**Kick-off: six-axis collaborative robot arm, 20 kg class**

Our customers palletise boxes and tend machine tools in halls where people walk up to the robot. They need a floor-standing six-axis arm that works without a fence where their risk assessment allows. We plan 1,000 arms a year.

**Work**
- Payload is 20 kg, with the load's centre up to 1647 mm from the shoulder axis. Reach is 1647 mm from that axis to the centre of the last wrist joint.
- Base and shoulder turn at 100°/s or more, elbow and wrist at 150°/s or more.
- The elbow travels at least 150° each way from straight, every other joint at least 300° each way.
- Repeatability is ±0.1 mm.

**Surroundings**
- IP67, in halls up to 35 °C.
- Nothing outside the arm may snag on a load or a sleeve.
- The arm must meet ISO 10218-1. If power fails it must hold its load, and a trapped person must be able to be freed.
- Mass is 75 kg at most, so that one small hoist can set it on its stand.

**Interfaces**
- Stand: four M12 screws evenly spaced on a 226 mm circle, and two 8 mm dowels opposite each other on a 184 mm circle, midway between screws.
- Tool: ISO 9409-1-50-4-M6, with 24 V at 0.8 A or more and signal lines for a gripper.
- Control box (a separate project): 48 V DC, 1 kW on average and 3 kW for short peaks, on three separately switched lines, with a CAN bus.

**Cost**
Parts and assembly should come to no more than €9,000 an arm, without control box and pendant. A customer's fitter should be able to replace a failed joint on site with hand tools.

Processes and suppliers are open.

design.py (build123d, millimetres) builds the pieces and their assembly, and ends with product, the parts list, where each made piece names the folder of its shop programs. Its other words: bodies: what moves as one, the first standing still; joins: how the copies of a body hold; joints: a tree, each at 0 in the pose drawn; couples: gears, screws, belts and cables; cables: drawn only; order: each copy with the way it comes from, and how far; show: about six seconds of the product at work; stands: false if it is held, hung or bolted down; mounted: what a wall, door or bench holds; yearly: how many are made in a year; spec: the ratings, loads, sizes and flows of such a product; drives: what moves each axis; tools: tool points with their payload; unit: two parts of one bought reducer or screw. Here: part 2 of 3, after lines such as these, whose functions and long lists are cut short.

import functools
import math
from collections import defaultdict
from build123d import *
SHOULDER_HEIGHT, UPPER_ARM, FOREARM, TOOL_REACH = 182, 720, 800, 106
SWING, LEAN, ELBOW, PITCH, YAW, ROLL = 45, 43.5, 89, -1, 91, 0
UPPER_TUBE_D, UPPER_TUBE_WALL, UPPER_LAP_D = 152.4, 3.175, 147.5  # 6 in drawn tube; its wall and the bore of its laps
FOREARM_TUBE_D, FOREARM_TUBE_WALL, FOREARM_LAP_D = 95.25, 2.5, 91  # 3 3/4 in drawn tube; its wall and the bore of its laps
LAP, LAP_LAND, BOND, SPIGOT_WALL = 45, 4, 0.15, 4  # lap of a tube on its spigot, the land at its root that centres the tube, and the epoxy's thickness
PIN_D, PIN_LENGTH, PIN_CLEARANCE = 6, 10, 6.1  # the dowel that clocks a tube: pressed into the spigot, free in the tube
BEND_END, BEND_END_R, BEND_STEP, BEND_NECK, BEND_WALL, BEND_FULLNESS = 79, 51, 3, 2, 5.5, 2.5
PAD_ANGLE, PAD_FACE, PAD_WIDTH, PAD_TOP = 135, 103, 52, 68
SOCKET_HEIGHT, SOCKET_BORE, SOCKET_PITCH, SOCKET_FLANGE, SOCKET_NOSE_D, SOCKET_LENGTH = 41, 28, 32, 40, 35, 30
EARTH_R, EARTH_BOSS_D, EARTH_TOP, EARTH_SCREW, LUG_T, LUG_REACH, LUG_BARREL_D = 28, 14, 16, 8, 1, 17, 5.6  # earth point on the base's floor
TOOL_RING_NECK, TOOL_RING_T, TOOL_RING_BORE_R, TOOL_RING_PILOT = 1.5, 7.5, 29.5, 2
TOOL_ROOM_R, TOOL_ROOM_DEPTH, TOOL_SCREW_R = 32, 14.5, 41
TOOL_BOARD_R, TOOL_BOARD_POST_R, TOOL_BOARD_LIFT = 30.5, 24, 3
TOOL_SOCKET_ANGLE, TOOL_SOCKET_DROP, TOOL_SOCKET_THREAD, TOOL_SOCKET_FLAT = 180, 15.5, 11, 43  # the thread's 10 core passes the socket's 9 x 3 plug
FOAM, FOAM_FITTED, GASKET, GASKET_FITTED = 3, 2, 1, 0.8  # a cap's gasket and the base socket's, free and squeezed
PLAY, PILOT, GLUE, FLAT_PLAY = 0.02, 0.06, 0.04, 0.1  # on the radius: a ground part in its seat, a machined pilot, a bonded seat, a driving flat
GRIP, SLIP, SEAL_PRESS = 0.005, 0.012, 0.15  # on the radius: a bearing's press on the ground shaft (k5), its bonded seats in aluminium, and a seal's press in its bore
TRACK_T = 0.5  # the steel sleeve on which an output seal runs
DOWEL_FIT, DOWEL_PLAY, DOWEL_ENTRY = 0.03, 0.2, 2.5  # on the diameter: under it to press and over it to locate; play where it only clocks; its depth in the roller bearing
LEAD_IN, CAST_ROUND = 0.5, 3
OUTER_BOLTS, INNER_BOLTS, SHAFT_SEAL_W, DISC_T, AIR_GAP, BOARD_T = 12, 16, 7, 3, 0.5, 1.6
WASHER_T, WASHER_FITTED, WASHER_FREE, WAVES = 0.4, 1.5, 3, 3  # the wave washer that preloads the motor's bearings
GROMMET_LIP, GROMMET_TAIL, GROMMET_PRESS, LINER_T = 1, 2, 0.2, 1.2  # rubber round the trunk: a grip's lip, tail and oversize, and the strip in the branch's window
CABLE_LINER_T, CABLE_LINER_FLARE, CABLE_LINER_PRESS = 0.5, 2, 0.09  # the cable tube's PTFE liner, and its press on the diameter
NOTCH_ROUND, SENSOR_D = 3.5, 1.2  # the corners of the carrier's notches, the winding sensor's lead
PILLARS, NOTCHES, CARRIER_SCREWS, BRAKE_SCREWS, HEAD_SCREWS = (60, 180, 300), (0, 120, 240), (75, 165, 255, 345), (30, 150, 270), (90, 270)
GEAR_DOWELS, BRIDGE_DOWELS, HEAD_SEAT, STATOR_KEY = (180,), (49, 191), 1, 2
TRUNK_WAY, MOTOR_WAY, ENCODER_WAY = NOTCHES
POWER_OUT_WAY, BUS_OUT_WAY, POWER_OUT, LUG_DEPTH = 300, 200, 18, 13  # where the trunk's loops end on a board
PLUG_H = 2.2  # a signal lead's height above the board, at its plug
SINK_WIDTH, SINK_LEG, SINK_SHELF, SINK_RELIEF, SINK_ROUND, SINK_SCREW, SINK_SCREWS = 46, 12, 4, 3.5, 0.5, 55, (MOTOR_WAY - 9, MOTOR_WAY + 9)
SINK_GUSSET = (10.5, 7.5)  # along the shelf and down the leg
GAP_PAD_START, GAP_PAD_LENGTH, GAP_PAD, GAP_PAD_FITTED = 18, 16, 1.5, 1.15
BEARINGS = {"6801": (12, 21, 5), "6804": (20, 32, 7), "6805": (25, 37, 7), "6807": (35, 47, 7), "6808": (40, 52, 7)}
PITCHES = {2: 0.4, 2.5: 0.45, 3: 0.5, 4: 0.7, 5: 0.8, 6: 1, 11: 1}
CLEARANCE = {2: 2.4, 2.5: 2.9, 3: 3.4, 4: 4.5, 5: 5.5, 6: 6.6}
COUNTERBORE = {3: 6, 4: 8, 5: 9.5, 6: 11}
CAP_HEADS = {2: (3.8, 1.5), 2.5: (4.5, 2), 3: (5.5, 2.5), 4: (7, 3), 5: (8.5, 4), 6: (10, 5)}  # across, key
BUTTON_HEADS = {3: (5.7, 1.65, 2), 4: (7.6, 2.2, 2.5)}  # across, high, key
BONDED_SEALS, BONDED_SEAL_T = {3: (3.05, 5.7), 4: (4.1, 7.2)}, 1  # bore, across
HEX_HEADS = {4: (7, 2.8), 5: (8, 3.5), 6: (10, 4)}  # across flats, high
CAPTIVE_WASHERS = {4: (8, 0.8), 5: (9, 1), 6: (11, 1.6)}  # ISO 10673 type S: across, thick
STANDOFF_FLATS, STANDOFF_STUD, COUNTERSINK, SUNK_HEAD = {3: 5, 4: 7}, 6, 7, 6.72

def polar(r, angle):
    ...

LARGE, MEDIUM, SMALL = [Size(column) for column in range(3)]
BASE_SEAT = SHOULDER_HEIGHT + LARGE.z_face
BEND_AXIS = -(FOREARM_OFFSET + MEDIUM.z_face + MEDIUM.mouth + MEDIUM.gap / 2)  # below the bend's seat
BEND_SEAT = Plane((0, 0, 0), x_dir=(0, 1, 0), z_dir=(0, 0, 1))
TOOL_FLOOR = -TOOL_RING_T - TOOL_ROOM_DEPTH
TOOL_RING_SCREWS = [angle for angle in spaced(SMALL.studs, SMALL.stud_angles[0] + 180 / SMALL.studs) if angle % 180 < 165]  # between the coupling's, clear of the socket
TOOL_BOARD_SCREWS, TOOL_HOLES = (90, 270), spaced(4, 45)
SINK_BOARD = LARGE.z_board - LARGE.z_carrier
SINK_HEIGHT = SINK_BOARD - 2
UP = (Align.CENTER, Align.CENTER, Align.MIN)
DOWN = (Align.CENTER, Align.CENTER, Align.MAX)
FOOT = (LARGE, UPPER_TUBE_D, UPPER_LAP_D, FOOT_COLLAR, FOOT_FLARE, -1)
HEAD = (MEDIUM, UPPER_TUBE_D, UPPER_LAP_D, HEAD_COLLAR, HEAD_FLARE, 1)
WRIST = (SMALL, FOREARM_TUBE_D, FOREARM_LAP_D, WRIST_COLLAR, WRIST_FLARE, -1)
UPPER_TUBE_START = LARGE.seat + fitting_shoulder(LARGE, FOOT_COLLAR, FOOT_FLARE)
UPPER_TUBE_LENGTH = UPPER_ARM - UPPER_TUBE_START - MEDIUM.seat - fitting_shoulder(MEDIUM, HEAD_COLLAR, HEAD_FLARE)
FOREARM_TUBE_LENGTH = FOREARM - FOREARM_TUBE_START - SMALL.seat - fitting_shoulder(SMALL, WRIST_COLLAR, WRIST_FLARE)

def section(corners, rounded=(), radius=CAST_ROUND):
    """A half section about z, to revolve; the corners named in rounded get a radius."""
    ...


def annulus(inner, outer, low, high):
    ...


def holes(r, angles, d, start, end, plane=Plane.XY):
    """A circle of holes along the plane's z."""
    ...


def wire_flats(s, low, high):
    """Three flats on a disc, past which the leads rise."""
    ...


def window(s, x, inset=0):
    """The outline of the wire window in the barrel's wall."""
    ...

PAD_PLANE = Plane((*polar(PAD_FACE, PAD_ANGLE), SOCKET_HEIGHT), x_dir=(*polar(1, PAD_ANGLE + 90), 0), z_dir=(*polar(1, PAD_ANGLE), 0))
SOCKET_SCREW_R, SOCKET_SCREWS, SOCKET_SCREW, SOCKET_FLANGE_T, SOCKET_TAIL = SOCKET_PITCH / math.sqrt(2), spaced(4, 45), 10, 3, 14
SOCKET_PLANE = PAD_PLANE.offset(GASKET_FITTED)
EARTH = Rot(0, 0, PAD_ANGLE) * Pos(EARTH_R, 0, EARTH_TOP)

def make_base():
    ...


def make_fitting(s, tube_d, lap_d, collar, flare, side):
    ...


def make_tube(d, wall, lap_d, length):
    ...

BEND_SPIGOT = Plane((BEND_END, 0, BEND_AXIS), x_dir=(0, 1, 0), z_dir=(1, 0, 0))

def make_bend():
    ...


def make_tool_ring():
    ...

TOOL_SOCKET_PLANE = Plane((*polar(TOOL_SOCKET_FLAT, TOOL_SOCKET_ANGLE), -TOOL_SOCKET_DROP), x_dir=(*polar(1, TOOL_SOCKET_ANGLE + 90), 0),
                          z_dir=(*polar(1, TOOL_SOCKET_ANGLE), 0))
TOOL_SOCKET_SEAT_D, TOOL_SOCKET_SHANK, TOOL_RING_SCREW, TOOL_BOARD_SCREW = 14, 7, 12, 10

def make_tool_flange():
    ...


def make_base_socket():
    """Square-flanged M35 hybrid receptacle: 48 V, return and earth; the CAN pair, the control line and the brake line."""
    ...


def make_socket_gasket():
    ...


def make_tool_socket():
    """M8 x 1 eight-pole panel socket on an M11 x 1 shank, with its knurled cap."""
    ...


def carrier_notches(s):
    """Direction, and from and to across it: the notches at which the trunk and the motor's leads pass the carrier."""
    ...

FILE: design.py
def bridge_section(s):
    seat, hub, top, recess = s.tube_od / 2 + SLIP, s.head_in - PILOT, s.z_deck + DISC_T, s.head_r + PILOT
    deck = [(s.head_r + 1, s.z_bridge + DISC_T), (s.head_r + 1, s.z_deck)]
    return [(seat - 1.5, s.z_bridge + HEAD_SEAT), (recess, s.z_bridge + HEAD_SEAT), (recess, s.z_bridge, 0.3), (s.board_r, s.z_bridge, 0.3), (s.board_r, s.z_bridge + DISC_T, 0.3),
            *deck, (hub, s.z_deck), (hub, top, LEAD_IN), (seat, top, LEAD_IN), (seat, s.z_tube_bearing), (seat - 1.5, s.z_tube_bearing)]


def make_bridge(s):
    """Centred by two dowels that stand in the carrier. It carries the cable tube's bearing, a read head in its recess and another round its hub."""
    with BuildPart() as bridge:
        revolve(section(bridge_section(s)), Axis.Z)
        wire_flats(s, s.z_bridge, s.z_deck)
        holes(s.pillar_r, PILLARS, CLEARANCE[s.screw], s.z_bridge, s.z_deck)
        holes(s.pillar_r, BRIDGE_DOWELS, s.screw + DOWEL_FIT, s.z_bridge, s.z_deck)
        holes(s.head_screw_r, HEAD_SCREWS, CLEARANCE[s.head_screw], s.z_bridge, s.z_deck)
    return bridge.part


def sink_outline(stock=0):
    """Out from the axis, and up from the carrier: the leg, the shelf under the terminals' pins, and the face for the gap pad. That face and the foot are milled."""
    leg, face, shelf, step = LARGE.board_flat + 0.5, SINK_BOARD - GAP_PAD_FITTED + stock, SINK_BOARD - SINK_RELIEF, GAP_PAD_START + GAP_PAD_LENGTH
    under = shelf - SINK_SHELF
    return [(leg, -stock), (leg + SINK_LEG, -stock), (leg + SINK_LEG, SINK_HEIGHT), (leg, SINK_HEIGHT), (leg, shelf), (step, shelf), (step, face), (GAP_PAD_START, face),
            (GAP_PAD_START, under), (leg - SINK_GUSSET[0], under), (leg, under - SINK_GUSSET[1])]


def make_heat_sink():
    """A length of extrusion that leads the transistors' heat into carrier and housing; its foot stands in thermal paste."""
    with BuildPart() as sink:
        extrude(section(sink_outline(), [corner for corner in sink_outline() if corner in sink_outline(SINK_ROUND)], SINK_ROUND), SINK_WIDTH / 2, both=True)
        holes(LARGE.pillar_r, [angle - MOTOR_WAY for angle in SINK_SCREWS], CLEARANCE[LARGE.screw], 0, SINK_HEIGHT)
    return sink.part


def cable_tube_section(s):
    """The bearing slides on until it sits in the bridge, and so sets the output encoder's air gap."""
    bore, stock, journal, end = s.tube_bore / 2, s.tube_stock / 2, s.tube_d / 2 - SLIP, s.z_tube_ring + DISC_T + 1
    return [(bore, s.z_tube), (s.tube_d / 2, s.z_tube, 0.4), (s.tube_d / 2, s.z_snout), (stock, s.z_snout), (stock, s.z_tube_bearing - 1),
            (journal, s.z_tube_bearing - 1), (journal, end, 0.3), (bore, end, 0.4)]


def make_cable_tube(s):
    with BuildPart() as tube:
        revolve(section(cable_tube_section(s)), Axis.Z)
    return tube.part


def board_hole_d(s):
    return {3: 3.2, 4: 4.3}[s.screw]


def make_drive_board(s):
    with BuildPart() as board:
        revolve(annulus(s.board_hole, s.board_r, 0, BOARD_T), Axis.Z)
        wire_flats(s, 0, BOARD_T)
        holes(s.pillar_r, PILLARS, board_hole_d(s), 0, BOARD_T)
    return board.part


def make_tool_board():
    with BuildPart() as board:
        Cylinder(TOOL_BOARD_R, BOARD_T, align=UP)
        holes(TOOL_BOARD_POST_R, TOOL_BOARD_SCREWS, 2.7, 0, BOARD_T)
    return board.part


def make_turned(corners):
    with BuildPart() as part:
        revolve(section(corners), Axis.Z)
    return part.part


def make_ring(inner, outer, low, high):
    return make_turned([(inner, low), (outer, low), (outer, high), (inner, high)])


def flatted_bore(d, across, low, high):
    with BuildSketch(Plane.XY.offset(low)) as bore:
        Circle(d / 2)
        Rectangle(across, d + 1, mode=Mode.INTERSECT)
    extrude(bore.sketch, high - low, mode=Mode.SUBTRACT)


def make_circular_spline(s):
    with BuildPart() as spline:
        revolve(section([(s.flex_r + 0.2, s.z_spline), (s.spline_r, s.z_spline, LEAD_IN), (s.spline_r, s.z_race, 0.3), (s.flex_r + 0.2, s.z_race)]), Axis.Z)
        holes(s.inner_r, s.inner_angles, CLEARANCE[s.bolt], s.z_spline, s.z_race)
    return spline.part


def make_flexspline(s):
    bore, brim, skin = s.flex_r - s.flex_t, s.z_plate - s.brim, s.z_plate - 0.8
    with BuildPart() as hat:
        revolve(section([(bore, s.z_wave), (s.flex_r, s.z_wave), (s.flex_r, skin - s.flex_t), (s.o_r - 2.5, skin - s.flex_t), (s.o_r - 2.5, brim), (s.gear_r, brim),
                         (s.gear_r, s.z_plate), (s.o_r - 2.5, s.z_plate), (s.o_r - 2.5, skin), (bore, skin)]), Axis.Z)
        holes(s.outer_r, s.outer_angles, CLEARANCE[s.bolt], brim, s.z_plate)
        holes(s.outer_r, GEAR_DOWELS, s.screw + DOWEL_PLAY, brim, s.z_plate)
    return hat.part


def make_wave_generator(s):
    r, race, back = s.flex_r - s.flex_t - 0.1, s.z_wave + s.spline_w - 2, s.z_wave + s.wave_w
    balls, hub = 0.12 * r, s.nose_d / 2 + 5
    with BuildPart() as cam:
        revolve(section([(0, s.z_wave), (r - 2 * balls, s.z_wave), (r - 2 * balls, s.z_wave + 1), (r - balls / 2, s.z_wave + 1), (r - balls / 2, s.z_wave), (r, s.z_wave, 0.3),
                         (r, race, 0.3), (hub, race), (hub, back), (0, back)]), Axis.Z)
        flatted_bore(s.nose_d, s.nose_flats, s.z_wave, back)
    return cam.part


def roller_track(s, play):
    middle, half = s.z_race + s.race_w / 2, s.race_w / 12
    return [(s.race_r + play, middle - half), (s.race_r + play + half, middle), (s.race_r + play, middle + half)]


def make_outer_race(s):
    top = s.z_race + s.race_w
    with BuildPart() as ring:
        revolve(section([(s.race_r + 0.1, s.z_race), *roller_track(s, 0.1), (s.race_r + 0.1, top), (s.gear_r, top), (s.gear_r, s.z_race, 0.3)]), Axis.Z)
        holes(s.outer_r, s.outer_angles, CLEARANCE[s.bolt], s.z_race, top)
        holes(s.outer_r, GEAR_DOWELS, s.screw + DOWEL_PLAY, top - DOWEL_ENTRY - 1, top)
    return ring.part


def inner_race_thread(s):
    return 2 * s.bolt + 3


def make_inner_race(s):
    """Its ground register centres the circular spline."""
    top, lip, register = s.z_race + s.race_w - 1, s.z_race - s.register, s.spline_r + PLAY / 2
    with BuildPart() as ring:
        revolve(section([(s.flex_r + 2, s.z_race), (register, s.z_race), (register, lip, LEAD_IN), (s.race_r, lip), *roller_track(s, 0), (s.race_r, top), (s.flex_r + 2, top)]), Axis.Z)
        holes(s.inner_r, s.inner_angles, s.bolt, s.z_race, s.z_race + inner_race_thread(s))
    return ring.part


def make_lip_seal(shaft_d, outside_d, width, dust_lip=False):
    """Case, back and the lip that hugs the shaft, open toward +z; a dust lip faces the other way. The rubber-covered case is oversize to ISO 6194."""
    r, out = shaft_d / 2, outside_d / 2 + SEAL_PRESS
    back = [(r + 0.6, 1.5), (r - 0.1, 0.7), (r - 0.1, 0.4), (r + 1.2, 0.8), (r + 1.6, 0)] if dust_lip else [(r + 0.6, 0)]
    return make_turned([*back, (out, 0), (out, width, 0.5), (out - 1.5, width), (out - 1.5, 1.5), (r + 2.2, 1.5), (r + 2.2, 0.7 * width),
                        (r + 0.8, 0.7 * width), (r - 0.2, 0.55 * width), (r + 0.6, 0.35 * width)])


def make_output_seal(s):
    return make_lip_seal(2 * s.hub_r, 2 * (s.gear_r + PLAY), s.seal_w, dust_lip=True)


def make_seal_sleeve(s):
    return make_turned([(s.hub_r - TRACK_T, s.z_end), (s.hub_r, s.z_end), (s.hub_r, s.z_track, 0.3), (s.hub_r - TRACK_T, s.z_track)])


def make_shaft_seal(s):
    return make_lip_seal(s.lip_d, s.bearing_od - 2, SHAFT_SEAL_W)


def make_nose_seal(s):
    """Keeps the gear's grease out of the hollow shaft, and so off the brake and the encoders."""
    return make_lip_seal(s.snout_d, s.nose_seal_od, s.nose_seal_w)


RED, BLACK, BUS = TRUNK = ("red", "black", "blue")  # 48 V, its return, and the signal cable


def lane(s, wire):
    """Where a wire of the trunk lies in the cable tube."""
    return {RED: (0, s.pole / 2), BLACK: (0, -s.pole / 2), BUS: (-s.bus_back, 0)}[wire]


def wire_d(s, wire):
    return s.bus_d if wire == BUS else s.power_d


def tube_wire_d(s, wire):
    """From the elbow's cable tube on, the trunk has the wrist's sizes."""
    return wire_d(LARGE if s is LARGE else SMALL, wire)


def make_board_grip(s):
    """A slit rubber insert in the board's centre, its lip below z = 0: twist and pull stay off the terminals and plugs."""
    r, length = s.board_hole + GROMMET_PRESS, BOARD_T + GROMMET_TAIL
    with BuildPart() as grip:
        revolve(section([(0, -GROMMET_LIP), (r + 1.3, -GROMMET_LIP), (r + 1.3, 0), (r, 0), (r, length, 0.6), (0, length)]), Axis.Z)
        for wire in TRUNK:
            with Locations((*lane(s, wire), -GROMMET_LIP)):
                Cylinder(tube_wire_d(s, wire) / 2, length + GROMMET_LIP, align=UP, mode=Mode.SUBTRACT)
    return grip.part


def notch_lane(s, wire):
    """Where a wire of the trunk passes the carrier."""
    back, y = lane(s, wire)
    return s.way_r + back, -y


def make_cable_grip(s):
    """A slit rubber insert in the carrier's notch. It holds the trunk's other end, so that a joint's twist spreads over the whole run from the board before."""
    half, length = carrier_notches(s)[0][2] + GROMMET_PRESS, s.carrier_r - s.sleeve_r
    with BuildPart() as grip:
        with BuildSketch(Plane.XY.offset(s.z_sleeve)):
            with Locations((s.carrier_r, 0)):
                RectangleRounded(2 * length, 2 * half, NOTCH_ROUND + GROMMET_PRESS)
            Circle(s.carrier_r, mode=Mode.INTERSECT)
        extrude(amount=s.carrier_t)
        with BuildSketch(Plane.XY.offset(s.z_carrier)):
            with Locations((s.carrier_r, 0)):
                RectangleRounded(2 * length, 2 * (half + GROMMET_LIP), NOTCH_ROUND)
            Circle(s.carrier_r, mode=Mode.INTERSECT)
        extrude(amount=GROMMET_LIP)
        for wire in TRUNK:
            with Locations((*notch_lane(s, wire), s.z_sleeve)):
                Cylinder(wire_d(s, wire) / 2, s.carrier_t + GROMMET_LIP, align=UP, mode=Mode.SUBTRACT)
    return grip.part


def make_cable_liner(s):
    """The trunk turns freely in it and at its flared mouth. Lugs and plugs pass it one after another."""
    outer, bore, end = (s.tube_bore + CABLE_LINER_PRESS) / 2, s.tube_bore / 2 - CABLE_LINER_T, s.z_tube_ring + DISC_T + 1
    flare, mouth = outer + CABLE_LINER_FLARE, (bore, s.z_face - GROMMET_LIP)
    with BuildPart() as liner:
        revolve(section([mouth, (flare, s.z_face - GROMMET_LIP), (flare, s.z_face), (outer, s.z_face), (outer, end, 0.3), (bore, end)], [mouth], GROMMET_LIP), Axis.Z)
    return liner.part


def make_gap_pad():
    with BuildPart() as pad:
        Box(GAP_PAD_LENGTH, SINK_WIDTH, GAP_PAD)
    return pad.part


def make_window_liner(s):
    """A rubber strip over the cast edge of the wire window."""
    start = s.room_r - 1.5
    with BuildPart() as liner:
        extrude(window(s, start), s.wall + 3)
        extrude(window(s, start, LINER_T), s.wall + 3, mode=Mode.SUBTRACT)
    return liner.part


def make_wave_washer(s):
    """One turn with a gap; its crests press 0.1 into bearing and carrier."""
    middle, swing = s.bearing_od / 2 - 1.4, (WASHER_FITTED - WASHER_T) / 2 + 0.1
    with BuildPart() as washer:
        for angle in range(15, 346, 15):
            with BuildSketch(Plane.XZ.rotated((0, 0, angle))):
                with Locations((middle, WASHER_FITTED / 2 + swing * math.sin(math.radians(WAVES * angle)))):
                    Rectangle(2.2, WASHER_T)
        loft()
    return washer.part


def make_stator(s):
    bore, low, high, top = s.rotor_r + s.air, s.z_rotor, s.z_rotor + s.stack, s.z_ledge
    with BuildPart() as stator:
        revolve(section([(bore + 2, s.z_stator, 1.5), (s.stator_r, s.z_stator, 0.3), (s.stator_r, top, 0.3), (bore + 2, top, 1.5), (bore + 2, high), (bore, high), (bore, low), (bore + 2, low)]), Axis.Z)
        with PolarLocations(bore, 18 if s is not SMALL else 12):
            with Locations((0, 0, low)):
                Box(3, 1.5, s.stack, align=UP, mode=Mode.SUBTRACT)
        with Locations(Rot(0, 0, MOTOR_WAY) * Pos(s.stator_r, 0, top - 0.5)):  # the potted outlet of the leads keys the stator in the housing's slot
            Box(2 * STATOR_KEY, s.lead_slot - 1, s.motor_d + 3, align=DOWN)
    return stator.part


def make_rotor(s):
    with BuildPart() as rotor:
        revolve(annulus(s.bearing_d / 2 + 1.5 + GLUE, s.rotor_r, s.z_rotor, s.z_rotor + s.stack), Axis.Z)
        with PolarLocations(s.rotor_r, s.poles):
            with Locations((0, 0, s.z_rotor)):
                Box(4, 1, s.stack, align=UP, mode=Mode.SUBTRACT)
    return rotor.part


def make_brake(s):
    """Friction plate, armature and magnet; the disc runs in the slot between the first two."""
    z, bore, slot = s.z_carrier, s.brake_d / 2 + 4, s.brake_screw_r - s.screw / 2 - 1
    with BuildPart() as brake:
        revolve(section([(bore, z), (s.brake_r, z), (s.brake_r, z + s.brake_w, 0.5), (bore, z + s.brake_w), (bore, z + 6.4), (slot, z + 6.4), (slot, z + 3), (bore, z + 3)]), Axis.Z)
        holes(s.brake_screw_r, BRAKE_SCREWS, CLEARANCE[s.screw], z, z + s.brake_w)
        holes(s.brake_screw_r, BRAKE_SCREWS, COUNTERBORE[s.screw], z + s.brake_grip, z + s.brake_w)
    return brake.part


def make_brake_disc(s):
    z, hub, rim = s.z_carrier, s.brake_d / 2 + 3, s.brake_screw_r - s.screw / 2 - 1.6
    with BuildPart() as disc:
        revolve(section([(0, z + 2), (hub, z + 2), (hub, z + 3.2), (rim, z + 3.2), (rim, z + 6.2), (hub, z + 6.2), (hub, z + 12), (0, z + 12)]), Axis.Z)
        flatted_bore(s.brake_d, s.brake_flats, z + 2, z + 12)
    return disc.part


def make_motor_ring(s):
    return make_ring(s.tail_d / 2, s.ring_r, s.z_ring, s.z_ring + DISC_T)


def make_output_ring(s):
    bore, z = s.tube_d / 2 + GLUE, s.z_tube_ring
    return make_turned([(bore, z - AIR_GAP), (bore + 1.3, z - AIR_GAP), (bore + 1.3, z), (s.ring_r, z), (s.ring_r, z + DISC_T), (bore, z + DISC_T)])


def make_read_head(s, tapped):
    with BuildPart() as head:
        revolve(annulus(s.head_in, s.head_r, 0, DISC_T), Axis.Z)
        holes(s.head_screw_r, HEAD_SCREWS, s.head_screw if tapped else CLEARANCE[s.head_screw], 0, DISC_T)
    return head.part


def make_bearing_ring(name, outer):
    d, od, w = BEARINGS[name]
    track = d / 2 + 0.16 * (od - d)
    if outer:
        return make_turned([(track + 0.2, 0), (od / 2, 0, 0.3), (od / 2, w, 0.3), (track + 0.2, w)])
    return make_ring(d / 2, track, 0, w)


def make_o_ring(s):
    with BuildPart() as ring:
        Torus(s.o_r, s.o_cord / 2)
    return ring.part


def shank(d, length, top=0):
    revolve(section([(0, top), (d / 2, top), (d / 2, -length, min(0.12 * d, 0.6)), (0, -length)]), Axis.Z)


def key_socket(across, top, depth):
    with BuildSketch(Plane.XY.offset(top)) as key:
        RegularPolygon(across / 2, 6, major_radius=False)
    extrude(key.sketch, -depth, mode=Mode.SUBTRACT)


def make_cap_screw(d, length):
    head, key = CAP_HEADS[d]
    with BuildPart() as screw:
        revolve(section([(0, 0), (head / 2, 0), (head / 2, d, d / 10), (0, d)]), Axis.Z)
        shank(d, length)
        key_socket(key, d, 0.55 * d)
    return screw.part


def make_button_screw(d, length):
    head, high, key = BUTTON_HEADS[d]
    with BuildPart() as screw:
        revolve(section([(0, 0), (head / 2, 0), (head / 2, 0.15 * high), (0.455 * head, 0.4 * high), (0.205 * head, high), (0, high)]), Axis.Z)
        shank(d, length)
        key_socket(key, high, 0.6 * high)
    return screw.part


def make_bonded_seal(d):
    bore, across = BONDED_SEALS[d]
    return make_ring(bore / 2, across / 2, 0, BONDED_SEAL_T)


def make_hex_screw(d, length):
    """With its captive washer, which bridges the keyhole's slot."""
    (across, high), (washer, thick) = HEX_HEADS[d], CAPTIVE_WASHERS[d]
    top = thick + high
    with BuildPart() as screw:
        with BuildSketch():
            RegularPolygon(across / 2, 6, major_radius=False)
        extrude(amount=top)
        revolve(section([(0, thick), (across / 2, thick), (0.6 * across, thick + across / 12), (0.6 * across, top - across / 12), (across / 2, top), (0, top)]),
                Axis.Z, mode=Mode.INTERSECT)
        Cylinder(washer / 2, thick, align=UP)
        shank(d, length - thick)
    return screw.part


def make_sunk_screw(d, length):
    with BuildPart() as screw:
        Cone(d / 2, SUNK_HEAD / 2, (SUNK_HEAD - d) / 2, align=DOWN)
        shank(d, length, -1)
        key_socket(2, 0, 1.3)
    return screw.part


def make_set_screw(d, length):
    with BuildPart() as screw:
        shank(d, length)
        key_socket({2: 0.9, 3: 1.5}[d], 0, 0.78 * d)
    return screw.part


def standoff_depth(d):
    return 2 * d + 1


def make_standoff(d, length, stud):
    with BuildPart() as post:
        with BuildSketch():
            RegularPolygon(STANDOFF_FLATS[d] / 2, 6, major_radius=False)
        extrude(amount=length)
        shank(d, stud)
        holes(0, [0], d, length, length - standoff_depth(d))
    return post.part


def make_dowel(d, length):
    return make_turned([(0, 0), (d / 2, 0, d / 10), (d / 2, length, d / 10), (0, length)])


# ---------------------------------------------------------------- where the modules stand
def turned(angle):
    return Rot(0, 0, angle)


def seat_of(frame, s):
    return frame * s.seat_plane.location


def module_on_seat(seat, s, angle):
    """A module whose output flange sits in that seat, its housing turned by angle."""
    return seat * Pos(0, 0, -s.z_face) * turned(angle)


def module_at_branch(face, s):
    """A module whose branch is screwed to the flange face given."""
    return face * s.seat_plane.location.inverse()


BASE_FACE = Pos(0, 0, BASE_SEAT)
J1 = module_on_seat(BASE_FACE, LARGE, SWING)
J2 = module_on_seat(seat_of(J1, LARGE), LARGE, 90 - LEAN)
J3 = J2 * Pos(UPPER_ARM, 0, 0) * turned(180)
BEND = J3 * turned(180 + ELBOW) * Pos(0, 0, MEDIUM.z_face)
J3_FACE = BEND * BEND_SEAT.location
J4 = BEND * Pos(FOREARM, 0, BEND_AXIS) * Rot(0, 180, 0)
J4_FACE = J4 * turned(PITCH - 90) * Pos(0, 0, SMALL.z_face)
J5 = module_at_branch(J4_FACE, SMALL)
J5_FACE = J5 * turned(YAW - 90) * Pos(0, 0, SMALL.z_face)
J6 = module_at_branch(J5_FACE, SMALL)
TOOL = J6 * turned(ROLL) * Pos(0, 0, SMALL.z_face)
UPPER_TUBE = seat_of(J2, LARGE) * Pos(0, 0, UPPER_TUBE_START - LARGE.seat)
FOREARM_TUBE = BEND * BEND_SPIGOT.location * Pos(0, 0, BEND_STEP)

# ---------------------------------------------------------------- copies, joins and the order of assembly
# The screws go in with thread-locking compound, and the clamped faces round the gear with liquid gasket; neither is listed as a join
# The caps' screws have a dry locking patch instead, as the compound would crack the PC-ABS under their heads
# Encoder rings, brake hub, wave generator and bearings are bonded with a medium-strength retaining compound, and come off cold with a puller
# The A356 castings are heat-treated to T6 before they are machined; the material's name leaves that out
ORANGE, GEAR_STEEL = "#f79a4d paint", dict(material="alloy steel 42CrMo4", finish="steel")
pieces, places, bodies, joins, cables = {}, defaultdict(list), defaultdict(list), [], []
LINKS = ("base", "shoulder", "upper arm", "forearm", "wrist 1", "wrist 2", "tool")
bodies[LINKS[0]] = []


def xyz(v):
    return [round(c, 5) for c in v]


def point(frame, *p):
    return xyz((frame * Pos(*p)).position)


def way(frame, *v):
    return xyz((frame * Pos(*v)).position - frame.position)


def made(name, material, finish, folder=None, **more):
    pieces[name] = {"folder": (folder or name).lower().replace(" ", "_"), "material": material, "finish": finish, **more}
    return name


def bought(name, what, **more):
    pieces[name] = {"bought": what, **more}
    return name


def put(name, body, *frames):
    """Adds copies of a piece to a body, and gives their names."""
    first = len(places[name]) + 1
    places[name] += frames
    names = [f"{name}-{first + k}" for k in range(len(frames))]
    bodies[body] += names
    return names


def ring_of(frame, r, angles, z, flip=False):
    return [frame * turned(angle) * Pos(r, 0, z) * Rot(180 * flip, 0, 0) for angle in angles]


def step(copies, frame, z, travel):
    """A step in which copies come along the frame's z, from above (1) or below (-1)."""
    return {"put": copies, "from": way(frame, 0, 0, z), "travel": travel}


def join(kind, first, second):
    joins.append([first[0], second[0], kind])


def thread(male, d, start, end, at=(0, 0)):
    return {"male": male, "d": d, "pitch": PITCHES[d], "from": [*xyz(at), start], "to": [*xyz(at), end]}


def cap_screw(d, length):
    return bought(f"Cap screw M{d}x{length}", f"ISO4762 M{d}x{length}", finish="blackened steel" if length > 10 else "stainless steel")


def dowel(d, length):
    return bought(f"Dowel {d}x{length}", f"ISO2338 {d}x{length}")


def standoff(d, length, stud=STANDOFF_STUD):
    return bought(f"Standoff M{d}x{length}", f"male-female hexagon standoff M{d} x {length}, stud {stud}", material="stainless steel 303", finish="stainless steel",
                  grams=round(0.0055 * STANDOFF_FLATS[d] ** 2 * length + 0.5, 1), threads=[thread(True, d, 0, -stud), thread(False, d, length, length - standoff_depth(d))])


def bearing(name, inner_body, outer_body, frame):
    d, od, w = BEARINGS[name]
    listed = d <= 25
    what = f"BEARING {name}" if listed else f"ball bearing {name}-2RS {d} x {od} x {w}"
    facts = [{} if listed else {"material": "bearing steel 100Cr6", "finish": "steel", "grams": grams} for grams in (12, 20)]
    return (put(bought(f"Bearing {name} inner ring", what, **facts[0]), inner_body, frame), put(bought(f"Bearing {name} outer ring", what, **facts[1]), outer_body, frame))


def o_ring(s, body, frame):
    return put(bought(f"{s.name} O-ring", f"ORING {s.o_bore}x{s.o_cord}", material="rubber NBR"), body, frame * Pos(0, 0, s.o_deep / 2))

class Module:
    """One joint: its copies on the housing's, the output's and the rotor's bodies, and the steps that build it on the bench."""

    def __init__(m, name, s, frame, face, case, output, clock=90):
        m.name, m.s, m.frame, m.face, m.case, m.output, m.rotor = name, s, frame, face, case, output, f"{name} rotor"
        m.motor_unit = f"frameless servo motor {2 * s.stator_r:g} x {s.stator_w}, 48 V, {s.motor[0]} N m rated, {s.motor[1]} N m at {s.motor[2]} A peak, with a 10k NTC in its winding"
        m.gear_unit = f"strain wave reducer, hat type, size {s.gear}, {s.ratio}:1"
        m.out, m.leaving = face * Pos(0, 0, -s.z_face), face * turned(clock)  # clock: how the trunk lies where it leaves the flange
        m.lay = TRUNK_WAY + 90 if s is LARGE else POWER_OUT_WAY  # and where it passes the board
        m.housing = m.fixed(made(f"{s.name} housing", "aluminium A356", ORANGE))
        liner = m.fixed(bought(f"{s.name} window liner", f"edge protection strip {s.wall + 3:g} x {LINER_T}", material="rubber NBR", finish="black rubber", grams=round(s.window / 16, 1)))
        join("glue", liner, m.housing)
        m.steps = [{"put": m.housing}, {"put": liner, "from": way(frame, 1, 0, 0), "travel": 40}, *m.standing(), *m.motor(), *m.gear(), *m.rear()]

    def fixed(m, piece, z=0):
        return put(piece, m.case, m.frame * Pos(0, 0, z))

    def spinning(m, piece):
        return put(piece, m.rotor, m.frame)

    def screws(m, piece, r, angles, z, flip=False):
        return put(piece, m.case, *ring_of(m.frame, r, angles, z, flip))

    def standing(m):
        """With the mouth up: stator, then plate, flexspline and roller bearing over one dowel, screwed down before anything presses on the plate."""
        s, f, size = m.s, m.frame, m.s.name
        m.stator = m.fixed(bought(f"{size} stator", m.motor_unit, material="electrical steel M270-35A", finish="copper", grams=s.g_stator))
        pin = m.screws(dowel(s.screw, s.gear_dowel), s.outer_r, GEAR_DOWELS, s.z_plate - s.brim - DOWEL_ENTRY)
        m.plate = m.fixed(made(f"{size} adapter plate", "aluminium 6061-T6", "aluminium"))
        seal = put(bought(f"{size} shaft seal", f"rotary shaft seal {s.lip_d} x {s.bearing_od - 2} x {SHAFT_SEAL_W} FKM", material="rubber FKM", finish="#5a3424 rubber", grams=9),
                   m.case, f * Pos(0, 0, s.z_seal + SHAFT_SEAL_W) * Rot(180, 0, 0))
        m.flexspline = m.fixed(bought(f"{size} flexspline", m.gear_unit, grams=s.g_flexspline, **GEAR_STEEL))
        rollers = f"crossed roller bearing {2 * s.flex_r + 4:g} x {2 * s.gear_r} x {s.race_w} with the register for a size {s.gear} gear"
        outer = m.fixed(bought(f"{size} roller bearing outer ring", rollers, grams=s.g_outer, material="bearing steel 100Cr6", finish="blackened steel"))
        tapped = [thread(False, s.bolt, s.z_race, s.z_race + inner_race_thread(s), polar(s.inner_r, angle)) for angle in s.inner_angles]
        inner = put(bought(f"{size} roller bearing inner ring", rollers, grams=s.g_inner, material="bearing steel 100Cr6", finish="steel", threads=tapped), m.output, m.out)
        join("glue", m.stator, m.housing)
        join("press", pin, m.housing)
        join("press", seal, m.plate)
        join("press", m.plate, m.housing)
        return [step(m.stator, f, -1, 130), step(pin, f, -1, 90),
                {"group": f"{m.name} plate", "steps": [{"put": m.plate}, step(seal, f, 1, 25), step(o_ring(s, m.case, f * Pos(0, 0, s.z_plate)), f, -1, 20)]},
                step([f"@{m.name} plate"], f, -1, 90), step(m.flexspline, f, -1, 75), step([*outer, *inner], f, -1, 75),
                step(m.screws(cap_screw(s.bolt, s.outer_length), s.outer_r, s.outer_angles, s.z_race, True), f, -1, 90)]

    def motor(m):
        s, f, size = m.s, m.frame, m.s.name
        m.magnets = m.spinning(bought(f"{size} rotor", m.motor_unit, material="steel C45", finish="nickel", grams=s.g_rotor))
        m.shaft = m.spinning(made(f"{size} motor shaft", "alloy steel 42CrMo4", "blackened steel"))
        front = bearing(s.bearing, m.rotor, m.case, f * Pos(0, 0, s.z_bearing))
        rear = bearing(s.bearing, m.rotor, m.case, f * Pos(0, 0, s.z_rear))
        spring = f"bearing preload wave washer for a {s.bearing_od} bore, {WASHER_T} thick, {WASHER_FREE} high free and {WASHER_FITTED} fitted"
        shim = m.fixed(bought(f"{size} wave washer", spring, material="spring steel", finish="steel", grams=round(s.bearing_od / 50, 1), flexible=True), s.z_rear + s.bearing_w)
        m.carrier = m.fixed(made(f"{size} carrier", "aluminium 6061-T6", "aluminium"))
        pins = m.screws(dowel(s.screw, s.bridge_dowel), s.pillar_r, BRIDGE_DOWELS, s.z_sleeve + 0.5)
        join("glue", m.magnets, m.shaft)  # the pair is then balanced to G6.3; that has no step
        for inner, _ in (front, rear):
            join("press", inner, m.shaft)
        for pin in pins:
            join("press", [pin], m.carrier)
        join("press", m.carrier, m.housing)  # its screws find their threads first, and draw it home
        join("glue", front[1], m.plate)
        join("glue", rear[1], m.carrier)  # the retaining compound sets under the wave washer's preload
        return [{"group": f"{m.name} shaft", "steps": [{"put": m.shaft}, step(m.magnets, f, 1, 90), step([*front[0], *front[1]], f, -1, 70), step([*rear[0], *rear[1]], f, 1, 60)]},
                step([f"@{m.name} shaft"], f, 1, 210), step(shim, f, 1, 90),
                {"group": f"{m.name} carrier", "steps": [{"put": m.carrier}, step(pins, f, 1, 15)]}, step([f"@{m.name} carrier"], f, 1, 100),
                step(m.screws(cap_screw(s.screw, s.carrier_screw), s.carrier_screw_r, CARRIER_SCREWS, s.z_carrier), f, 1, 90)]

    def gear(m):
        s, f, size = m.s, m.frame, m.s.name
        m.wave = m.spinning(bought(f"{size} wave generator", m.gear_unit, grams=s.g_wave, **GEAR_STEEL))
        m.spline = put(bought(f"{size} circular spline", m.gear_unit, grams=s.g_spline, **GEAR_STEEL), m.output, m.out)
        seal = m.fixed(bought(f"{size} output seal", f"rotary shaft seal {2 * s.hub_r:g} x {2 * s.gear_r} x {s.seal_w} NBR, form AS with dust lip", material="rubber NBR", finish="black rubber", grams=s.g_seal), s.z_end)
        track = put(bought(f"{size} seal sleeve", f"ground wear sleeve for a shaft seal, {2 * (s.hub_r - TRACK_T):g} x {2 * s.hub_r:g} x {s.z_track - s.z_end:.1f}", material="stainless steel 304",
                           finish="stainless steel", grams=round(0.05 * s.hub_r * TRACK_T * (s.z_track - s.z_end))), m.output, m.out)
        m.flange = put(made(f"{size} output flange", "aluminium 7075-T6", "black anodised aluminium"), m.output, m.out)
        m.tube = put(made(f"{size} cable tube", "aluminium 6061-T6", "aluminium"), m.output, m.out)
        nose_seal = put(bought(f"{size} nose seal", f"rotary shaft seal {s.snout_d} x {s.nose_seal_od} x {s.nose_seal_w} FKM", material="rubber FKM", finish="#5a3424 rubber",
                               grams=round(s.snout_d * s.nose_seal_w / 30)), m.output, m.out * Pos(0, 0, s.z_nose_seal))
        liner = put(bought(f"{size} cable liner", f"PTFE tube {s.tube_bore:g} x {CABLE_LINER_T}, flared at one end", material="PTFE", finish="white plastic",
                           grams=round(s.tube_bore * (s.z_tube_ring - s.z_face) / 290)), m.output, m.out)
        join("press", liner, m.tube)
        join("press", track, m.flange)
        join("press", nose_seal, m.flange)
        join("glue", m.wave, m.shaft)
        join("press", seal, m.housing)  # flush, by a mandrel that stops on the mouth
        join("glue", m.tube, m.flange)
        return [step(m.spline, f, -1, 40), step(m.wave, f, -1, 40), step(seal, f, -1, 20),
                {"group": f"{m.name} flange", "steps": [{"put": m.flange}, step(track, f, 1, 20), step(nose_seal, f, 1, 20), step(m.tube, f, 1, 40)]}, step([f"@{m.name} flange"], f, -1, 200),
                step(put(cap_screw(s.bolt, s.inner_length), m.output, *ring_of(m.out, s.inner_r, s.inner_angles, s.z_inner_heads, True)), f, -1, 65),
                step(o_ring(s, m.output, m.face), f, -1, 10), step(liner, f, -1, 200)]

    def rear(m):
        s, f, size = m.s, m.frame, m.s.name
        kind = "Large" if s.cooled else "Small"
        unit = f"spring-applied brake {2 * s.brake_r} x {s.brake_w}, adjustable, set to {s.holding} N m, 48 V {s.coil} W"
        brake = m.fixed(bought(f"{size} brake", unit, material="steel C45", finish="zinc steel", grams=s.g_brake))
        disc = m.spinning(bought(f"{size} brake disc", unit, material="steel C45", finish="#6b5b45 plastic", grams=s.g_disc))
        magnet = dict(material="stainless steel 430", finish="blackened steel", grams=round(s.ring_r**2 / 22))
        motor_ring = m.spinning(bought(f"{size} motor encoder ring", f"magnetic encoder ring {2 * s.ring_r:g} x {s.tail_d}, 17 bit absolute", **magnet))
        output_ring = put(bought(f"{size} output encoder ring", f"magnetic encoder ring {2 * s.ring_r:g} x {s.tube_d}, 20 bit absolute", **magnet), m.output, m.out)
        head = dict(material="FR4", finish="#1c5fa8 plastic", grams=round(s.head_r**2 / 110))
        tapped = [thread(False, s.head_screw, DISC_T, 0, polar(s.head_screw_r, angle)) for angle in HEAD_SCREWS]
        lower = m.fixed(bought(f"{kind} motor read head", f"encoder read head {2 * s.head_r}, absolute, SPI, 3.3 V", threads=tapped, **head), s.z_head)
        upper = m.fixed(bought(f"{kind} output read head", f"encoder read head {2 * s.head_r}, absolute, multi-turn without battery, SPI, 3.3 V", **head), s.z_deck)
        bridge = m.fixed(made(f"{size} encoder bridge", "aluminium 6061-T6", "aluminium"))
        inner, outer = bearing(s.tube_bearing, m.output, m.case, f * Pos(0, 0, s.z_tube_bearing))
        m.board = put(made(f"{kind} drive board", "FR4", "green"), m.case, f * turned(MOTOR_WAY) * Pos(0, 0, s.z_board))
        for ring, seat in ((disc, m.shaft), (motor_ring, m.shaft), (output_ring, m.tube), (inner, m.tube), (outer, bridge)):
            join("glue", ring, seat)
        if s.own_posts:
            tops = [m.screws(cap_screw(s.screw, 8), s.pillar_r, PILLARS, s.z_board + BOARD_T), m.screws(standoff(s.screw, s.post), s.post_r, s.post_angles, s.z_carrier)]
        else:
            tops = [m.screws(standoff(s.screw, s.post), s.post_r, s.post_angles, s.z_board + BOARD_T)]
        return [step([*brake, *disc], f, 1, 90), step(m.screws(cap_screw(s.screw, s.brake_screw), s.brake_screw_r, BRAKE_SCREWS, s.z_carrier + s.brake_grip), f, 1, 80),
                step(motor_ring, f, 1, 60), step(m.screws(standoff(s.screw, s.pillar), s.pillar_r, PILLARS, s.z_carrier), f, 1, 90),
                {"group": f"{m.name} bridge", "steps": [
                    {"put": bridge}, step(lower, f, -1, 10), step(upper, f, 1, 10),
                    step(m.screws(cap_screw(s.head_screw, s.head_screw_length), s.head_screw_r, HEAD_SCREWS, s.z_deck + DISC_T), f, 1, 20)]},
                step([f"@{m.name} bridge"], f, 1, 60), step(m.screws(standoff(s.screw, s.spacer, s.spacer_stud), s.pillar_r, PILLARS, s.z_bridge + DISC_T), f, 1, 60),
                step([*inner, *outer], f, 1, 50), step(output_ring, f, 1, 50), *(m.cooling() if s.cooled else []),
                step(m.board, f, 1, 40), *[step(copies, f, 1, 90) for copies in tops]]

    def cooling(m):
        s, f, foot = m.s, m.frame, m.frame * turned(MOTOR_WAY) * Pos(0, 0, m.s.z_carrier)
        sink = put(made("Heat sink", "aluminium 6063-T6", "aluminium"), m.case, foot)
        pad = put(bought("Gap pad", f"self-adhesive insulating thermal pad {SINK_WIDTH} x {GAP_PAD_LENGTH} x {GAP_PAD}, 5 W/mK", material="silicone", finish="#8fa3b5 rubber", grams=3),
                  m.case, foot * Pos(GAP_PAD_START + GAP_PAD_LENGTH / 2, 0, SINK_BOARD - GAP_PAD_FITTED / 2))
        join("glue", pad, sink)
        return [step(sink, f, 1, 80), step(m.screws(cap_screw(s.screw, SINK_SCREW), s.pillar_r, SINK_SCREWS, s.z_carrier + SINK_HEIGHT), f, 1, 80), step(pad, f, 1, 30)]

    def wire_up(m):
        """On the coupled arm, when the trunk is fed through and connected: the slit grips are closed round it and pushed home."""
        s, f, rubber = m.s, m.frame, dict(material="rubber NBR", finish="black rubber")
        notch = m.fixed(bought(f"{s.name} cable grip", f"slit three-hole cable grommet for a {2 * carrier_notches(s)[0][2]:.1f} slot", grams=round(s.pole * s.carrier_t / 12, 1), **rubber))
        centre = put(bought(f"{s.name} board grip", f"slit three-hole cable grommet for a {2 * s.board_hole:g} hole", grams=round(s.board_hole**2 / 50, 1), **rubber),
                     m.case, f * turned(m.lay) * Pos(0, 0, s.z_board + BOARD_T) * Rot(180, 0, 0))
        join("press", notch, m.carrier)
        join("press", centre, m.board)
        return [step(notch, f, 1, 80), step(centre, f, 1, 15)]

    def close(m):
        s, f = m.s, m.frame
        gasket = put(made(f"{s.name} cap gasket", "foam", "black rubber"), m.case, f * s.rim_plane.location * Pos(0, 0, FOAM_FITTED - FOAM))
        cap = m.fixed(made(f"{s.name} cap", "PC-ABS V0", "#2b2b2a plastic"))
        screw = bought(f"Button screw M{s.screw}x{s.cap_screw}", f"ISO7380 M{s.screw}x{s.cap_screw}", finish="stainless steel")
        seal = bought(f"Bonded seal M{s.screw}", f"bonded sealing washer M{s.screw}, NBR lip", material="stainless steel 304", finish="stainless steel", grams=0.1)
        z = s.z_post + s.cap_wall
        join("glue", gasket, cap)
        return [{"group": f"{m.name} cap", "steps": [{"put": cap}, step(gasket, f * s.rim_plane.location, -1, 15)]}, step([f"@{m.name} cap"], f, 1, 80),
                step(m.screws(seal, s.post_r, s.post_angles, z), f, 1, 30), step(m.screws(screw, s.post_r, s.post_angles, z + BONDED_SEAL_T), f, 1, 30)]


def standing_screws(s, body, seat):
    piece = bought(f"Coupling screw M{s.stud}x{s.stud_length}", f"hexagon screw with captive washer, ISO 10644 M{s.stud} x {s.stud_length}, A4-80", material="stainless steel 316",
                   finish="stainless steel", threads=[thread(True, s.stud, 0, -s.flange_t - s.stud_engaged)])
    return step(put(piece, body, *ring_of(seat, s.stud_r, s.stud_angles, s.flange_t)), seat, 1, 30)


def couple(group, s, body, seat, side):
    """The group is offered up, twisted home in the keyholes and clocked; ring and band then close the seam. side: 1 if it brings the flange, -1 the seat."""
    # The coupling screws stand one turn slack for the twist, and are then tightened crosswise through the open seam; they are drawn tight
    # Over their washers the seams are 8.4, 9 and 6.2 high: 2 or more over the standard open spanners of 6, 5 and 4. A force gauge on the spanner's end sets the torque.
    tighten = {"screws": f"Coupling screw M{s.stud}x{s.stud_length}", "count": s.studs, "open_spanner": HEX_HEADS[s.stud][0], "newton_metres": s.stud_torque}
    grub = put(bought(f"Position screw M{s.grub}x{s.grub_length}", f"ISO4026 M{s.grub}x{s.grub_length}", finish="stainless steel"), body, seat * Pos(s.r, 0, s.lip / 2) * Rot(0, 90, 0))
    ring = put(made(f"{s.name} cover ring", "acetal (POM)", "black plastic", flexible=True), body, seat * Pos(0, 0, s.lip))
    band = put(made(f"{s.name} seam band", "rubber NBR", "black rubber"), body, seat * Pos(0, 0, s.lip))
    return [{**step([f"@{group}"], seat, side, 40), "turn": {"at": point(seat, 0, 0, 0), "axis": way(seat, 0, 0, 1), "angle": -side * s.twist}, "then_tighten": tighten},
            {"put": grub, "from": way(seat, 1, 0, 0), "travel": 12}, {"put": ring, "in_place": "opened"},
            {"put": band, "in_place": "opened"}]  # the band is closed: it waits on the housing, and is stretched over into the seam


def dowels(body, frame, d, length):
    piece = bought("Tube dowel", f"ISO2338 {PIN_D}x{PIN_LENGTH}", finish=ORANGE)  # stainless; its outer end comes painted, and the epoxy seals it in
    return put(piece, body, *[frame * Pos(-d / 2 + 0.2, 0, level) * Rot(0, 90, 0) for level in (LAP / 2, length - LAP / 2)])


def bonded_arm(body, frame, tube, first, last, d, length):
    """A tube, bonded onto the spigots of two end pieces and dowelled."""
    pins = dowels(body, frame, d, length)
    for end, pin in zip((first, last), pins):
        join("glue", tube, end)
        join("press", [pin], end)
    return [{"put": first}, step(tube, frame, 1, LAP + 10), step(last, frame, 1, LAP + 10), {"put": pins, "from": way(frame, -1, 0, 0), "travel": 20}]


base = put(made("Base", "aluminium A356", "#3c3b3a paint"), "base", Pos())
base_socket = put(bought("Base socket", "keyed circular panel receptacle M35, 3 poles 48 V 70 A and 4 signal poles, IP67", material="zinc", finish="nickel", grams=110), "base", SOCKET_PLANE.location)
socket_gasket = put(bought("Socket gasket", "flange gasket for the M35 receptacle", material="rubber NBR", finish="black rubber", grams=1), "base",
                    PAD_PLANE.offset((GASKET_FITTED - GASKET) / 2).location)
modules = [Module("J1", LARGE, J1, BASE_FACE, "shoulder", "base", PAD_ANGLE), Module("J2", LARGE, J2, seat_of(J1, LARGE), "upper arm", "shoulder"),
           Module("J3", MEDIUM, J3, J3_FACE, "upper arm", "forearm"), Module("J4", SMALL, J4, J4_FACE, "forearm", "wrist 1"),
           Module("J5", SMALL, J5, J5_FACE, "wrist 1", "wrist 2"), Module("J6", SMALL, J6, TOOL, "wrist 2", "tool", 0)]
for m in modules:
    m.seat = seat_of(m.frame, m.s)
    m.steps.append(standing_screws(m.s, m.case, m.seat))
j1, j2, j3, j4, j5, j6 = modules

upper_arm = bonded_arm("upper arm", UPPER_TUBE, put(made("Upper tube", "aluminium 6061-T6", ORANGE), "upper arm", UPPER_TUBE),
                       put(made("Shoulder fitting", "aluminium 7075-T6", ORANGE), "upper arm", j2.seat),
                       put(made("Elbow fitting", "aluminium 7075-T6", ORANGE), "upper arm", j3.seat), UPPER_TUBE_D, UPPER_TUBE_LENGTH)
upper_arm += [step(o_ring(m.s, "upper arm", m.seat), m.seat, -1, 10) for m in (j2, j3)]
forearm = bonded_arm("forearm", FOREARM_TUBE, put(made("Forearm tube", "aluminium 6061-T6", ORANGE), "forearm", FOREARM_TUBE),
                     put(made("Elbow bend", "aluminium A356", ORANGE), "forearm", BEND),
                     put(made("Wrist fitting", "aluminium 7075-T6", ORANGE), "forearm", j4.seat), FOREARM_TUBE_D, FOREARM_TUBE_LENGTH)
forearm += [step(o_ring(SMALL, "forearm", j4.seat), j4.seat, -1, 10), standing_screws(MEDIUM, "forearm", J3_FACE)]

TOOL_BOARD_Z, TOOL_SOCKET = TOOL_FLOOR + TOOL_BOARD_LIFT, TOOL * TOOL_SOCKET_PLANE.location
tool_flange = put(made("Tool flange", "aluminium 6061-T6", "aluminium"), "tool", TOOL)
tool_end = [
    {"put": tool_flange},
    step(put(bought("Tool socket", "M8 panel socket, 8 poles, 24 V 2 A, IP67, shank M11 x 1, with cap and lead", material="brass C360", finish="nickel", grams=12,
                    threads=[thread(True, TOOL_SOCKET_THREAD, 0, -TOOL_SOCKET_SHANK)]), "tool", TOOL_SOCKET), TOOL_SOCKET, 1, 20),
    step(put(bought("Board spacer", f"spacer sleeve 2.7 x 5 x {TOOL_BOARD_LIFT}", material="PA6", finish="white plastic", grams=0.1), "tool",
             *ring_of(TOOL, TOOL_BOARD_POST_R, TOOL_BOARD_SCREWS, TOOL_FLOOR)), TOOL, 1, 20),
    step(put(made("Tool board", "FR4", "green"), "tool", TOOL * Pos(0, 0, TOOL_BOARD_Z)), TOOL, 1, 20),
    step(put(cap_screw(2.5, TOOL_BOARD_SCREW), "tool", *ring_of(TOOL, TOOL_BOARD_POST_R, TOOL_BOARD_SCREWS, TOOL_BOARD_Z + BOARD_T)), TOOL, 1, 25),
    step(o_ring(SMALL, "tool", TOOL * Pos(0, 0, -TOOL_RING_T)), TOOL, 1, 10),
    step(put(made("Tool ring", "aluminium 6061-T6", "aluminium"), "tool", TOOL), TOOL, 1, 15),
    step(put(bought(f"Countersunk screw M3x{TOOL_RING_SCREW}", f"ISO10642 M3x{TOOL_RING_SCREW}"), "tool",
             *ring_of(TOOL, TOOL_SCREW_R, TOOL_RING_SCREWS, (SUNK_HEAD - COUNTERSINK) / 2)), TOOL, 1, 20),
    standing_screws(SMALL, "tool", TOOL)]

order = [{"put": base}, step(socket_gasket, PAD_PLANE.location, 1, 30), step(base_socket, PAD_PLANE.location, 1, 30),
         step(put(cap_screw(4, SOCKET_SCREW), "base", *ring_of(SOCKET_PLANE.location, SOCKET_SCREW_R, SOCKET_SCREWS, SOCKET_FLANGE_T)), PAD_PLANE.location, 1, 40),
         step(put(bought("Earth lug", "ring terminal M4, 4 mm2", material="copper", finish="tin", grams=1.5), "base", EARTH), EARTH, 1, 70),
         step(put(cap_screw(4, EARTH_SCREW), "base", EARTH * Pos(0, 0, LUG_T)), EARTH, 1, 70),
         standing_screws(LARGE, "base", BASE_FACE)]
for group, steps, s, body, seat, side in [
        ("J1", j1.steps, LARGE, "base", BASE_FACE, 1), ("J2", j2.steps, LARGE, "shoulder", j1.seat, 1), ("upper arm", upper_arm, LARGE, "upper arm", j2.seat, 1),
        ("J3", j3.steps, MEDIUM, "upper arm", j3.seat, -1), ("forearm", forearm, MEDIUM, "forearm", J3_FACE, -1), ("J4", j4.steps, SMALL, "forearm", j4.seat, -1),
        ("J5", j5.steps, SMALL, "wrist 1", j5.seat, -1), ("J6", j6.steps, SMALL, "wrist 2", j6.seat, -1), ("tool end", tool_end, SMALL, "tool", TOOL, -1)]:
    order += [{"group": group, "steps": steps}, *couple(group, s, body, seat, side)]
for m in modules:
    order += m.wire_up() + m.close()


# ---------------------------------------------------------------- wiring
def run(body, frame, corners, radius):
    """Points and directions along straight stretches whose corners are rounded."""
    p = [Vector(c) for c in corners]
    ways = [(b - a).normalized() for a, b in zip(p, p[1:])]
    marks = [(p[0], ways[0])]
    for corner, before, after in zip(p[1:], ways, ways[1:]):
        back = radius * math.tan(math.radians(before.get_angle(after)) / 2)
        marks += [(corner - before * back, before), (corner + after * back, after)]
    marks.append((p[-1], ways[-1]))
    marks = [mark for mark, following in zip(marks, marks[1:]) if (mark[0] - following[0]).length > 0.6] + marks[-1:]
    return [[body, point(frame, *at), way(frame, *along)] for at, along in marks]


def backward(points):
    return [[body, at, [-c for c in along]] for body, at, along in reversed(points)]


def lead(d, colour, points):
    cables.append({"d": d, "finish": f"{colour} plastic", "through": points})


def over_board(m, wire):
    """From its terminal or plug, in a loop over the board and down through the grip in the board's centre."""
    s, top, radius = m.s, m.s.z_board + BOARD_T, 3.1 * tube_wire_d(m.s, wire)
    side = math.copysign(0.5, lane(s, wire)[1])
    if wire == BUS:
        angle, x, y, z = BUS_OUT_WAY, s.bus_out, 0, PLUG_H
    elif s is LARGE:  # the lugs of both heavy leads share one screw
        angle, x, y, z = TRUNK_WAY, s.board_flat - LUG_DEPTH, -side * s.terminal_pitch, s.entry_h
    else:
        angle, x, y, z = POWER_OUT_WAY, POWER_OUT, side * SMALL.terminal_pitch, SMALL.entry_h
    ends = [point(turned(angle), x - back, y, top + z) for back in (0, radius / 2)]
    return run(m.case, m.frame, ends + [point(turned(m.lay), *lane(s, wire), z) for z in (top + GROMMET_LIP + 2.5 * radius, s.z_board - GROMMET_TAIL)], radius)


def through_tube(m, wire):
    """From the board to the liner's mouth. The loose wires are laid half a turn one way and back, which is the slack that a full turn of the joint winds up."""
    s, (x, y), high = m.s, lane(m.s, wire), m.s.z_board - GROMMET_TAIL
    offset, length = ((m.frame.inverse() * m.leaving).orientation.Z - m.lay + 180) % 360 - 180, 0.7 * (high - s.z_face)

    def laid(share):
        angle = m.lay + offset * math.sin(math.pi * share / 2) ** 2 + 180 * math.sin(math.pi * share) ** 2
        return Vector(point(turned(angle), x, y, high - share * length))

    slack = [[m.case, point(m.frame, *laid(k / 8)), way(m.frame, *(laid(k / 8 + 0.01) - laid(k / 8 - 0.01)).normalized())] for k in range(1, 9)]
    return over_board(m, wire) + slack + [[m.output, point(m.leaving, x, y, z), way(m.leaving, 0, 0, -1)] for z in (s.flange_t, -GROMMET_LIP)]


def through_branch(m, wire):
    """From the sockets at the board's edge, down through the grip in the carrier's notch and out through the window in the branch."""
    s, (x, y), top = m.s, notch_lane(m.s, wire), m.s.z_board + BOARD_T
    radius, back = min(3.6 * wire_d(s, wire), x - s.board_flat - 1), x - s.way_r
    side, z = (s.bus_side, top + PLUG_H) if wire == BUS else (y * s.terminal_pitch / s.pole, top + s.entry_h)
    return (run(m.case, m.frame, [(s.board_flat, side, z), (x, side, z), (x, side, z - radius)], radius)
            + run(m.case, m.frame, [(x, y, s.z_carrier + GROMMET_LIP), (x, y, back), (s.seat - 2, y, back)], radius))


def local_leads(m):
    """Three motor phases, the winding sensor's pair, the brake's pair and the two encoder leads, each to its socket at the board's edge."""
    s, top, at = m.s, m.s.z_board + BOARD_T, m.frame * turned(MOTOR_WAY)
    z, radius = s.z_ledge - s.motor_d / 2 - 2, 3.6 * s.motor_d
    for k, colour in ((-1, "yellow"), (0, "white"), (1, "brown")):
        y, terminal = k * s.pole, (k * s.terminal_pitch, top + s.entry_h)
        lead(s.motor_d, colour, run(m.case, at, [(s.stator_r + STATOR_KEY, y, z), (s.way_r, y, z), (s.way_r, *terminal), (s.board_flat, *terminal)], radius))
    out, y, rise = s.way_r + s.motor_d / 2 + SENSOR_D, -s.pole / 2, top - s.z_carrier
    lead(SENSOR_D, "white", run(m.case, at, [(s.stator_r + STATOR_KEY, y, z), (out, y, z), (out, y, s.z_carrier + 0.1 * rise), (out, -0.75 * s.brake_side, s.z_carrier + 0.5 * rise),
                                             (s.way_r - 2, -s.brake_side, top + PLUG_H), (s.board_flat, -s.brake_side, top + PLUG_H)], 3.5 * SENSOR_D))
    radius = 3.5 * s.thin_d
    for at, r, y, z, colour in ((at, s.brake_r, s.brake_side, s.z_carrier + s.brake_w - 5, "grey"),
                                (m.frame * turned(ENCODER_WAY), s.head_r, -s.encoder_side, s.z_head + s.thin_d / 2 - 0.2, "black"),
                                (m.frame * turned(ENCODER_WAY), s.head_r, s.encoder_side, s.z_deck + DISC_T / 2, "black")):
        x = s.board_flat + radius + 1
        lead(s.thin_d, colour, run(m.case, at, [(math.sqrt(r**2 - y**2), y, z), (x, y, z), (x, y, top + PLUG_H), (s.board_flat, y, top + PLUG_H)], radius))


TOOL_POWER_X, TOOL_POWER_IN, TOOL_POWER_POLE, TOOL_POWER_H, TOOL_PLUG_H = 11, 6, 3.96, 4.5, 6.5  # the tool board's power plug and the leads' depth in it, and the height of its two upright plugs
TOOL_BUS_PLUG, TOOL_IO_PLUG, TOOL_LOOP = (11, 21), (12, -20), (-15.5, 19)  # where those two stand, and the far corner of the power leads' loops
TOOL_BOARD_TOP, TOOL_LOOP_LOW, TOOL_LOOP_HIGH = TOOL_BOARD_Z + BOARD_T, -8.5, -2.2


def service_loop(wire):
    """From the liner's mouth round the tool end's room to a plug. Drawn out, the leads hold the tool end 50 off its flange while they are plugged in."""
    (x, y), (far, wide), side = lane(SMALL, wire), TOOL_LOOP, math.copysign(1, lane(SMALL, wire)[1])
    if wire == BUS:
        corners = [(far - 6, y, TOOL_LOOP_LOW), (far - 3, wide, TOOL_LOOP_LOW / 2), (*TOOL_BUS_PLUG, TOOL_LOOP_HIGH), (*TOOL_BUS_PLUG, TOOL_BOARD_TOP + TOOL_PLUG_H)]
    else:
        pole = (side * TOOL_POWER_POLE / 2, TOOL_BOARD_TOP + TOOL_POWER_H)
        corners = [(x, side * wide, TOOL_LOOP_LOW - 1), (far, side * wide, TOOL_LOOP_LOW - 3), (far, *pole), (TOOL_POWER_X + TOOL_POWER_IN, *pole)]
    return run("tool", TOOL, [(x, y, -GROMMET_LIP), (x, y, TOOL_LOOP_LOW), *corners], 3 * wire_d(SMALL, wire))[1:]


for m in modules:
    local_leads(m)
for wire in TRUNK:
    (x, y), inlet, z = lane(LARGE, wire), turned(PAD_ANGLE), SOCKET_HEIGHT + lane(LARGE, wire)[0]
    big, small = wire_d(LARGE, wire), wire_d(SMALL, wire)
    lead(big, wire, run("base", inlet, [(PAD_FACE + GASKET_FITTED - SOCKET_TAIL, y, z), (x, y, z), (x, y, BASE_SEAT - 5)], 18) + backward(through_tube(j1, wire)))
    lead(big, wire, through_branch(j1, wire) + backward(through_tube(j2, wire)))
    crossing = ["upper arm", point(J2, UPPER_ARM / 2, 0, {RED: 16, BLACK: 6, BUS: -10}[wire]), way(J2, 1, 0, 0)]
    lead(big, wire, through_branch(j2, wire) + [crossing] + backward(through_branch(j3, wire)))
    round_bend = run("forearm", BEND, [(-x, -y, -8), (-x, -y, BEND_AXIS - x), (BEND_END + LAP, -y, BEND_AXIS - x)], 40)
    lead(small, wire, through_tube(j3, wire) + round_bend + backward(through_branch(j4, wire)))
    for m, following in ((j4, j5), (j5, j6)):
        lead(small, wire, through_tube(m, wire) + backward(through_branch(following, wire)))
    lead(small, wire, through_tube(j6, wire) + service_loop(wire))
EARTH_LEAD = [(PAD_FACE + GASKET_FITTED - SOCKET_TAIL, SOCKET_HEIGHT - 9), (80, SOCKET_HEIGHT - 9), (56, EARTH_TOP + LUG_BARREL_D / 2), (EARTH_R + LUG_REACH, EARTH_TOP + LUG_BARREL_D / 2)]
lead(3.6, "#9bc31c", run("base", turned(PAD_ANGLE), [(r, 0, z) for r, z in EARTH_LEAD], 13))
# The socket's lead goes in through its hole with the plug on, and is plugged from above before the tool ring goes on
TOOL_LEAD = [(TOOL_SOCKET_SHANK - TOOL_SOCKET_FLAT, 0, -TOOL_SOCKET_DROP), (-24, 0, -TOOL_SOCKET_DROP), (-19, -20, TOOL_LOOP_LOW / 2), (*TOOL_IO_PLUG, TOOL_LOOP_HIGH),
             (*TOOL_IO_PLUG, TOOL_BOARD_TOP + TOOL_PLUG_H)]
lead(2.8, "grey", run("tool", TOOL, TOOL_LEAD, 8.5))


def placed(name, piece):
    return [place * piece for place in places[name]]


if __name__ == "__main__":
    assembly = Compound(children=[
        *placed("Base", make_base()),  # Base
        *placed("Base socket", make_base_socket()),  # Base socket
        *placed("Socket gasket", make_socket_gasket()),  # Socket gasket
        *placed("Upper tube", make_tube(UPPER_TUBE_D, UPPER_TUBE_WALL, UPPER_LAP_D, UPPER_TUBE_LENGTH)),  # Upper tube
        *placed("Shoulder fitting", make_fitting(*FOOT)),  # Shoulder fitting
        *placed("Elbow fitting", make_fitting(*HEAD)),  # Elbow fitting
        *placed("Tube dowel", make_dowel(PIN_D, PIN_LENGTH)),  # Tube dowel
        *placed("Forearm tube", make_tube(FOREARM_TUBE_D, FOREARM_TUBE_WALL, FOREARM_LAP_D, FOREARM_TUBE_LENGTH)),  # Forearm tube
        *placed("Elbow bend", make_bend()),  # Elbow bend
        *placed("Wrist fitting", make_fitting(*WRIST)),  # Wrist fitting
        *placed("Tool flange", make_tool_flange()),  # Tool flange
        *placed("Tool socket", make_tool_socket()),  # Tool socket
        *placed("Board spacer", make_ring(1.35, 2.5, 0, TOOL_BOARD_LIFT)),  # Board spacer
        *placed("Tool board", make_tool_board()),  # Tool board
        *placed("Tool ring", make_tool_ring()),  # Tool ring
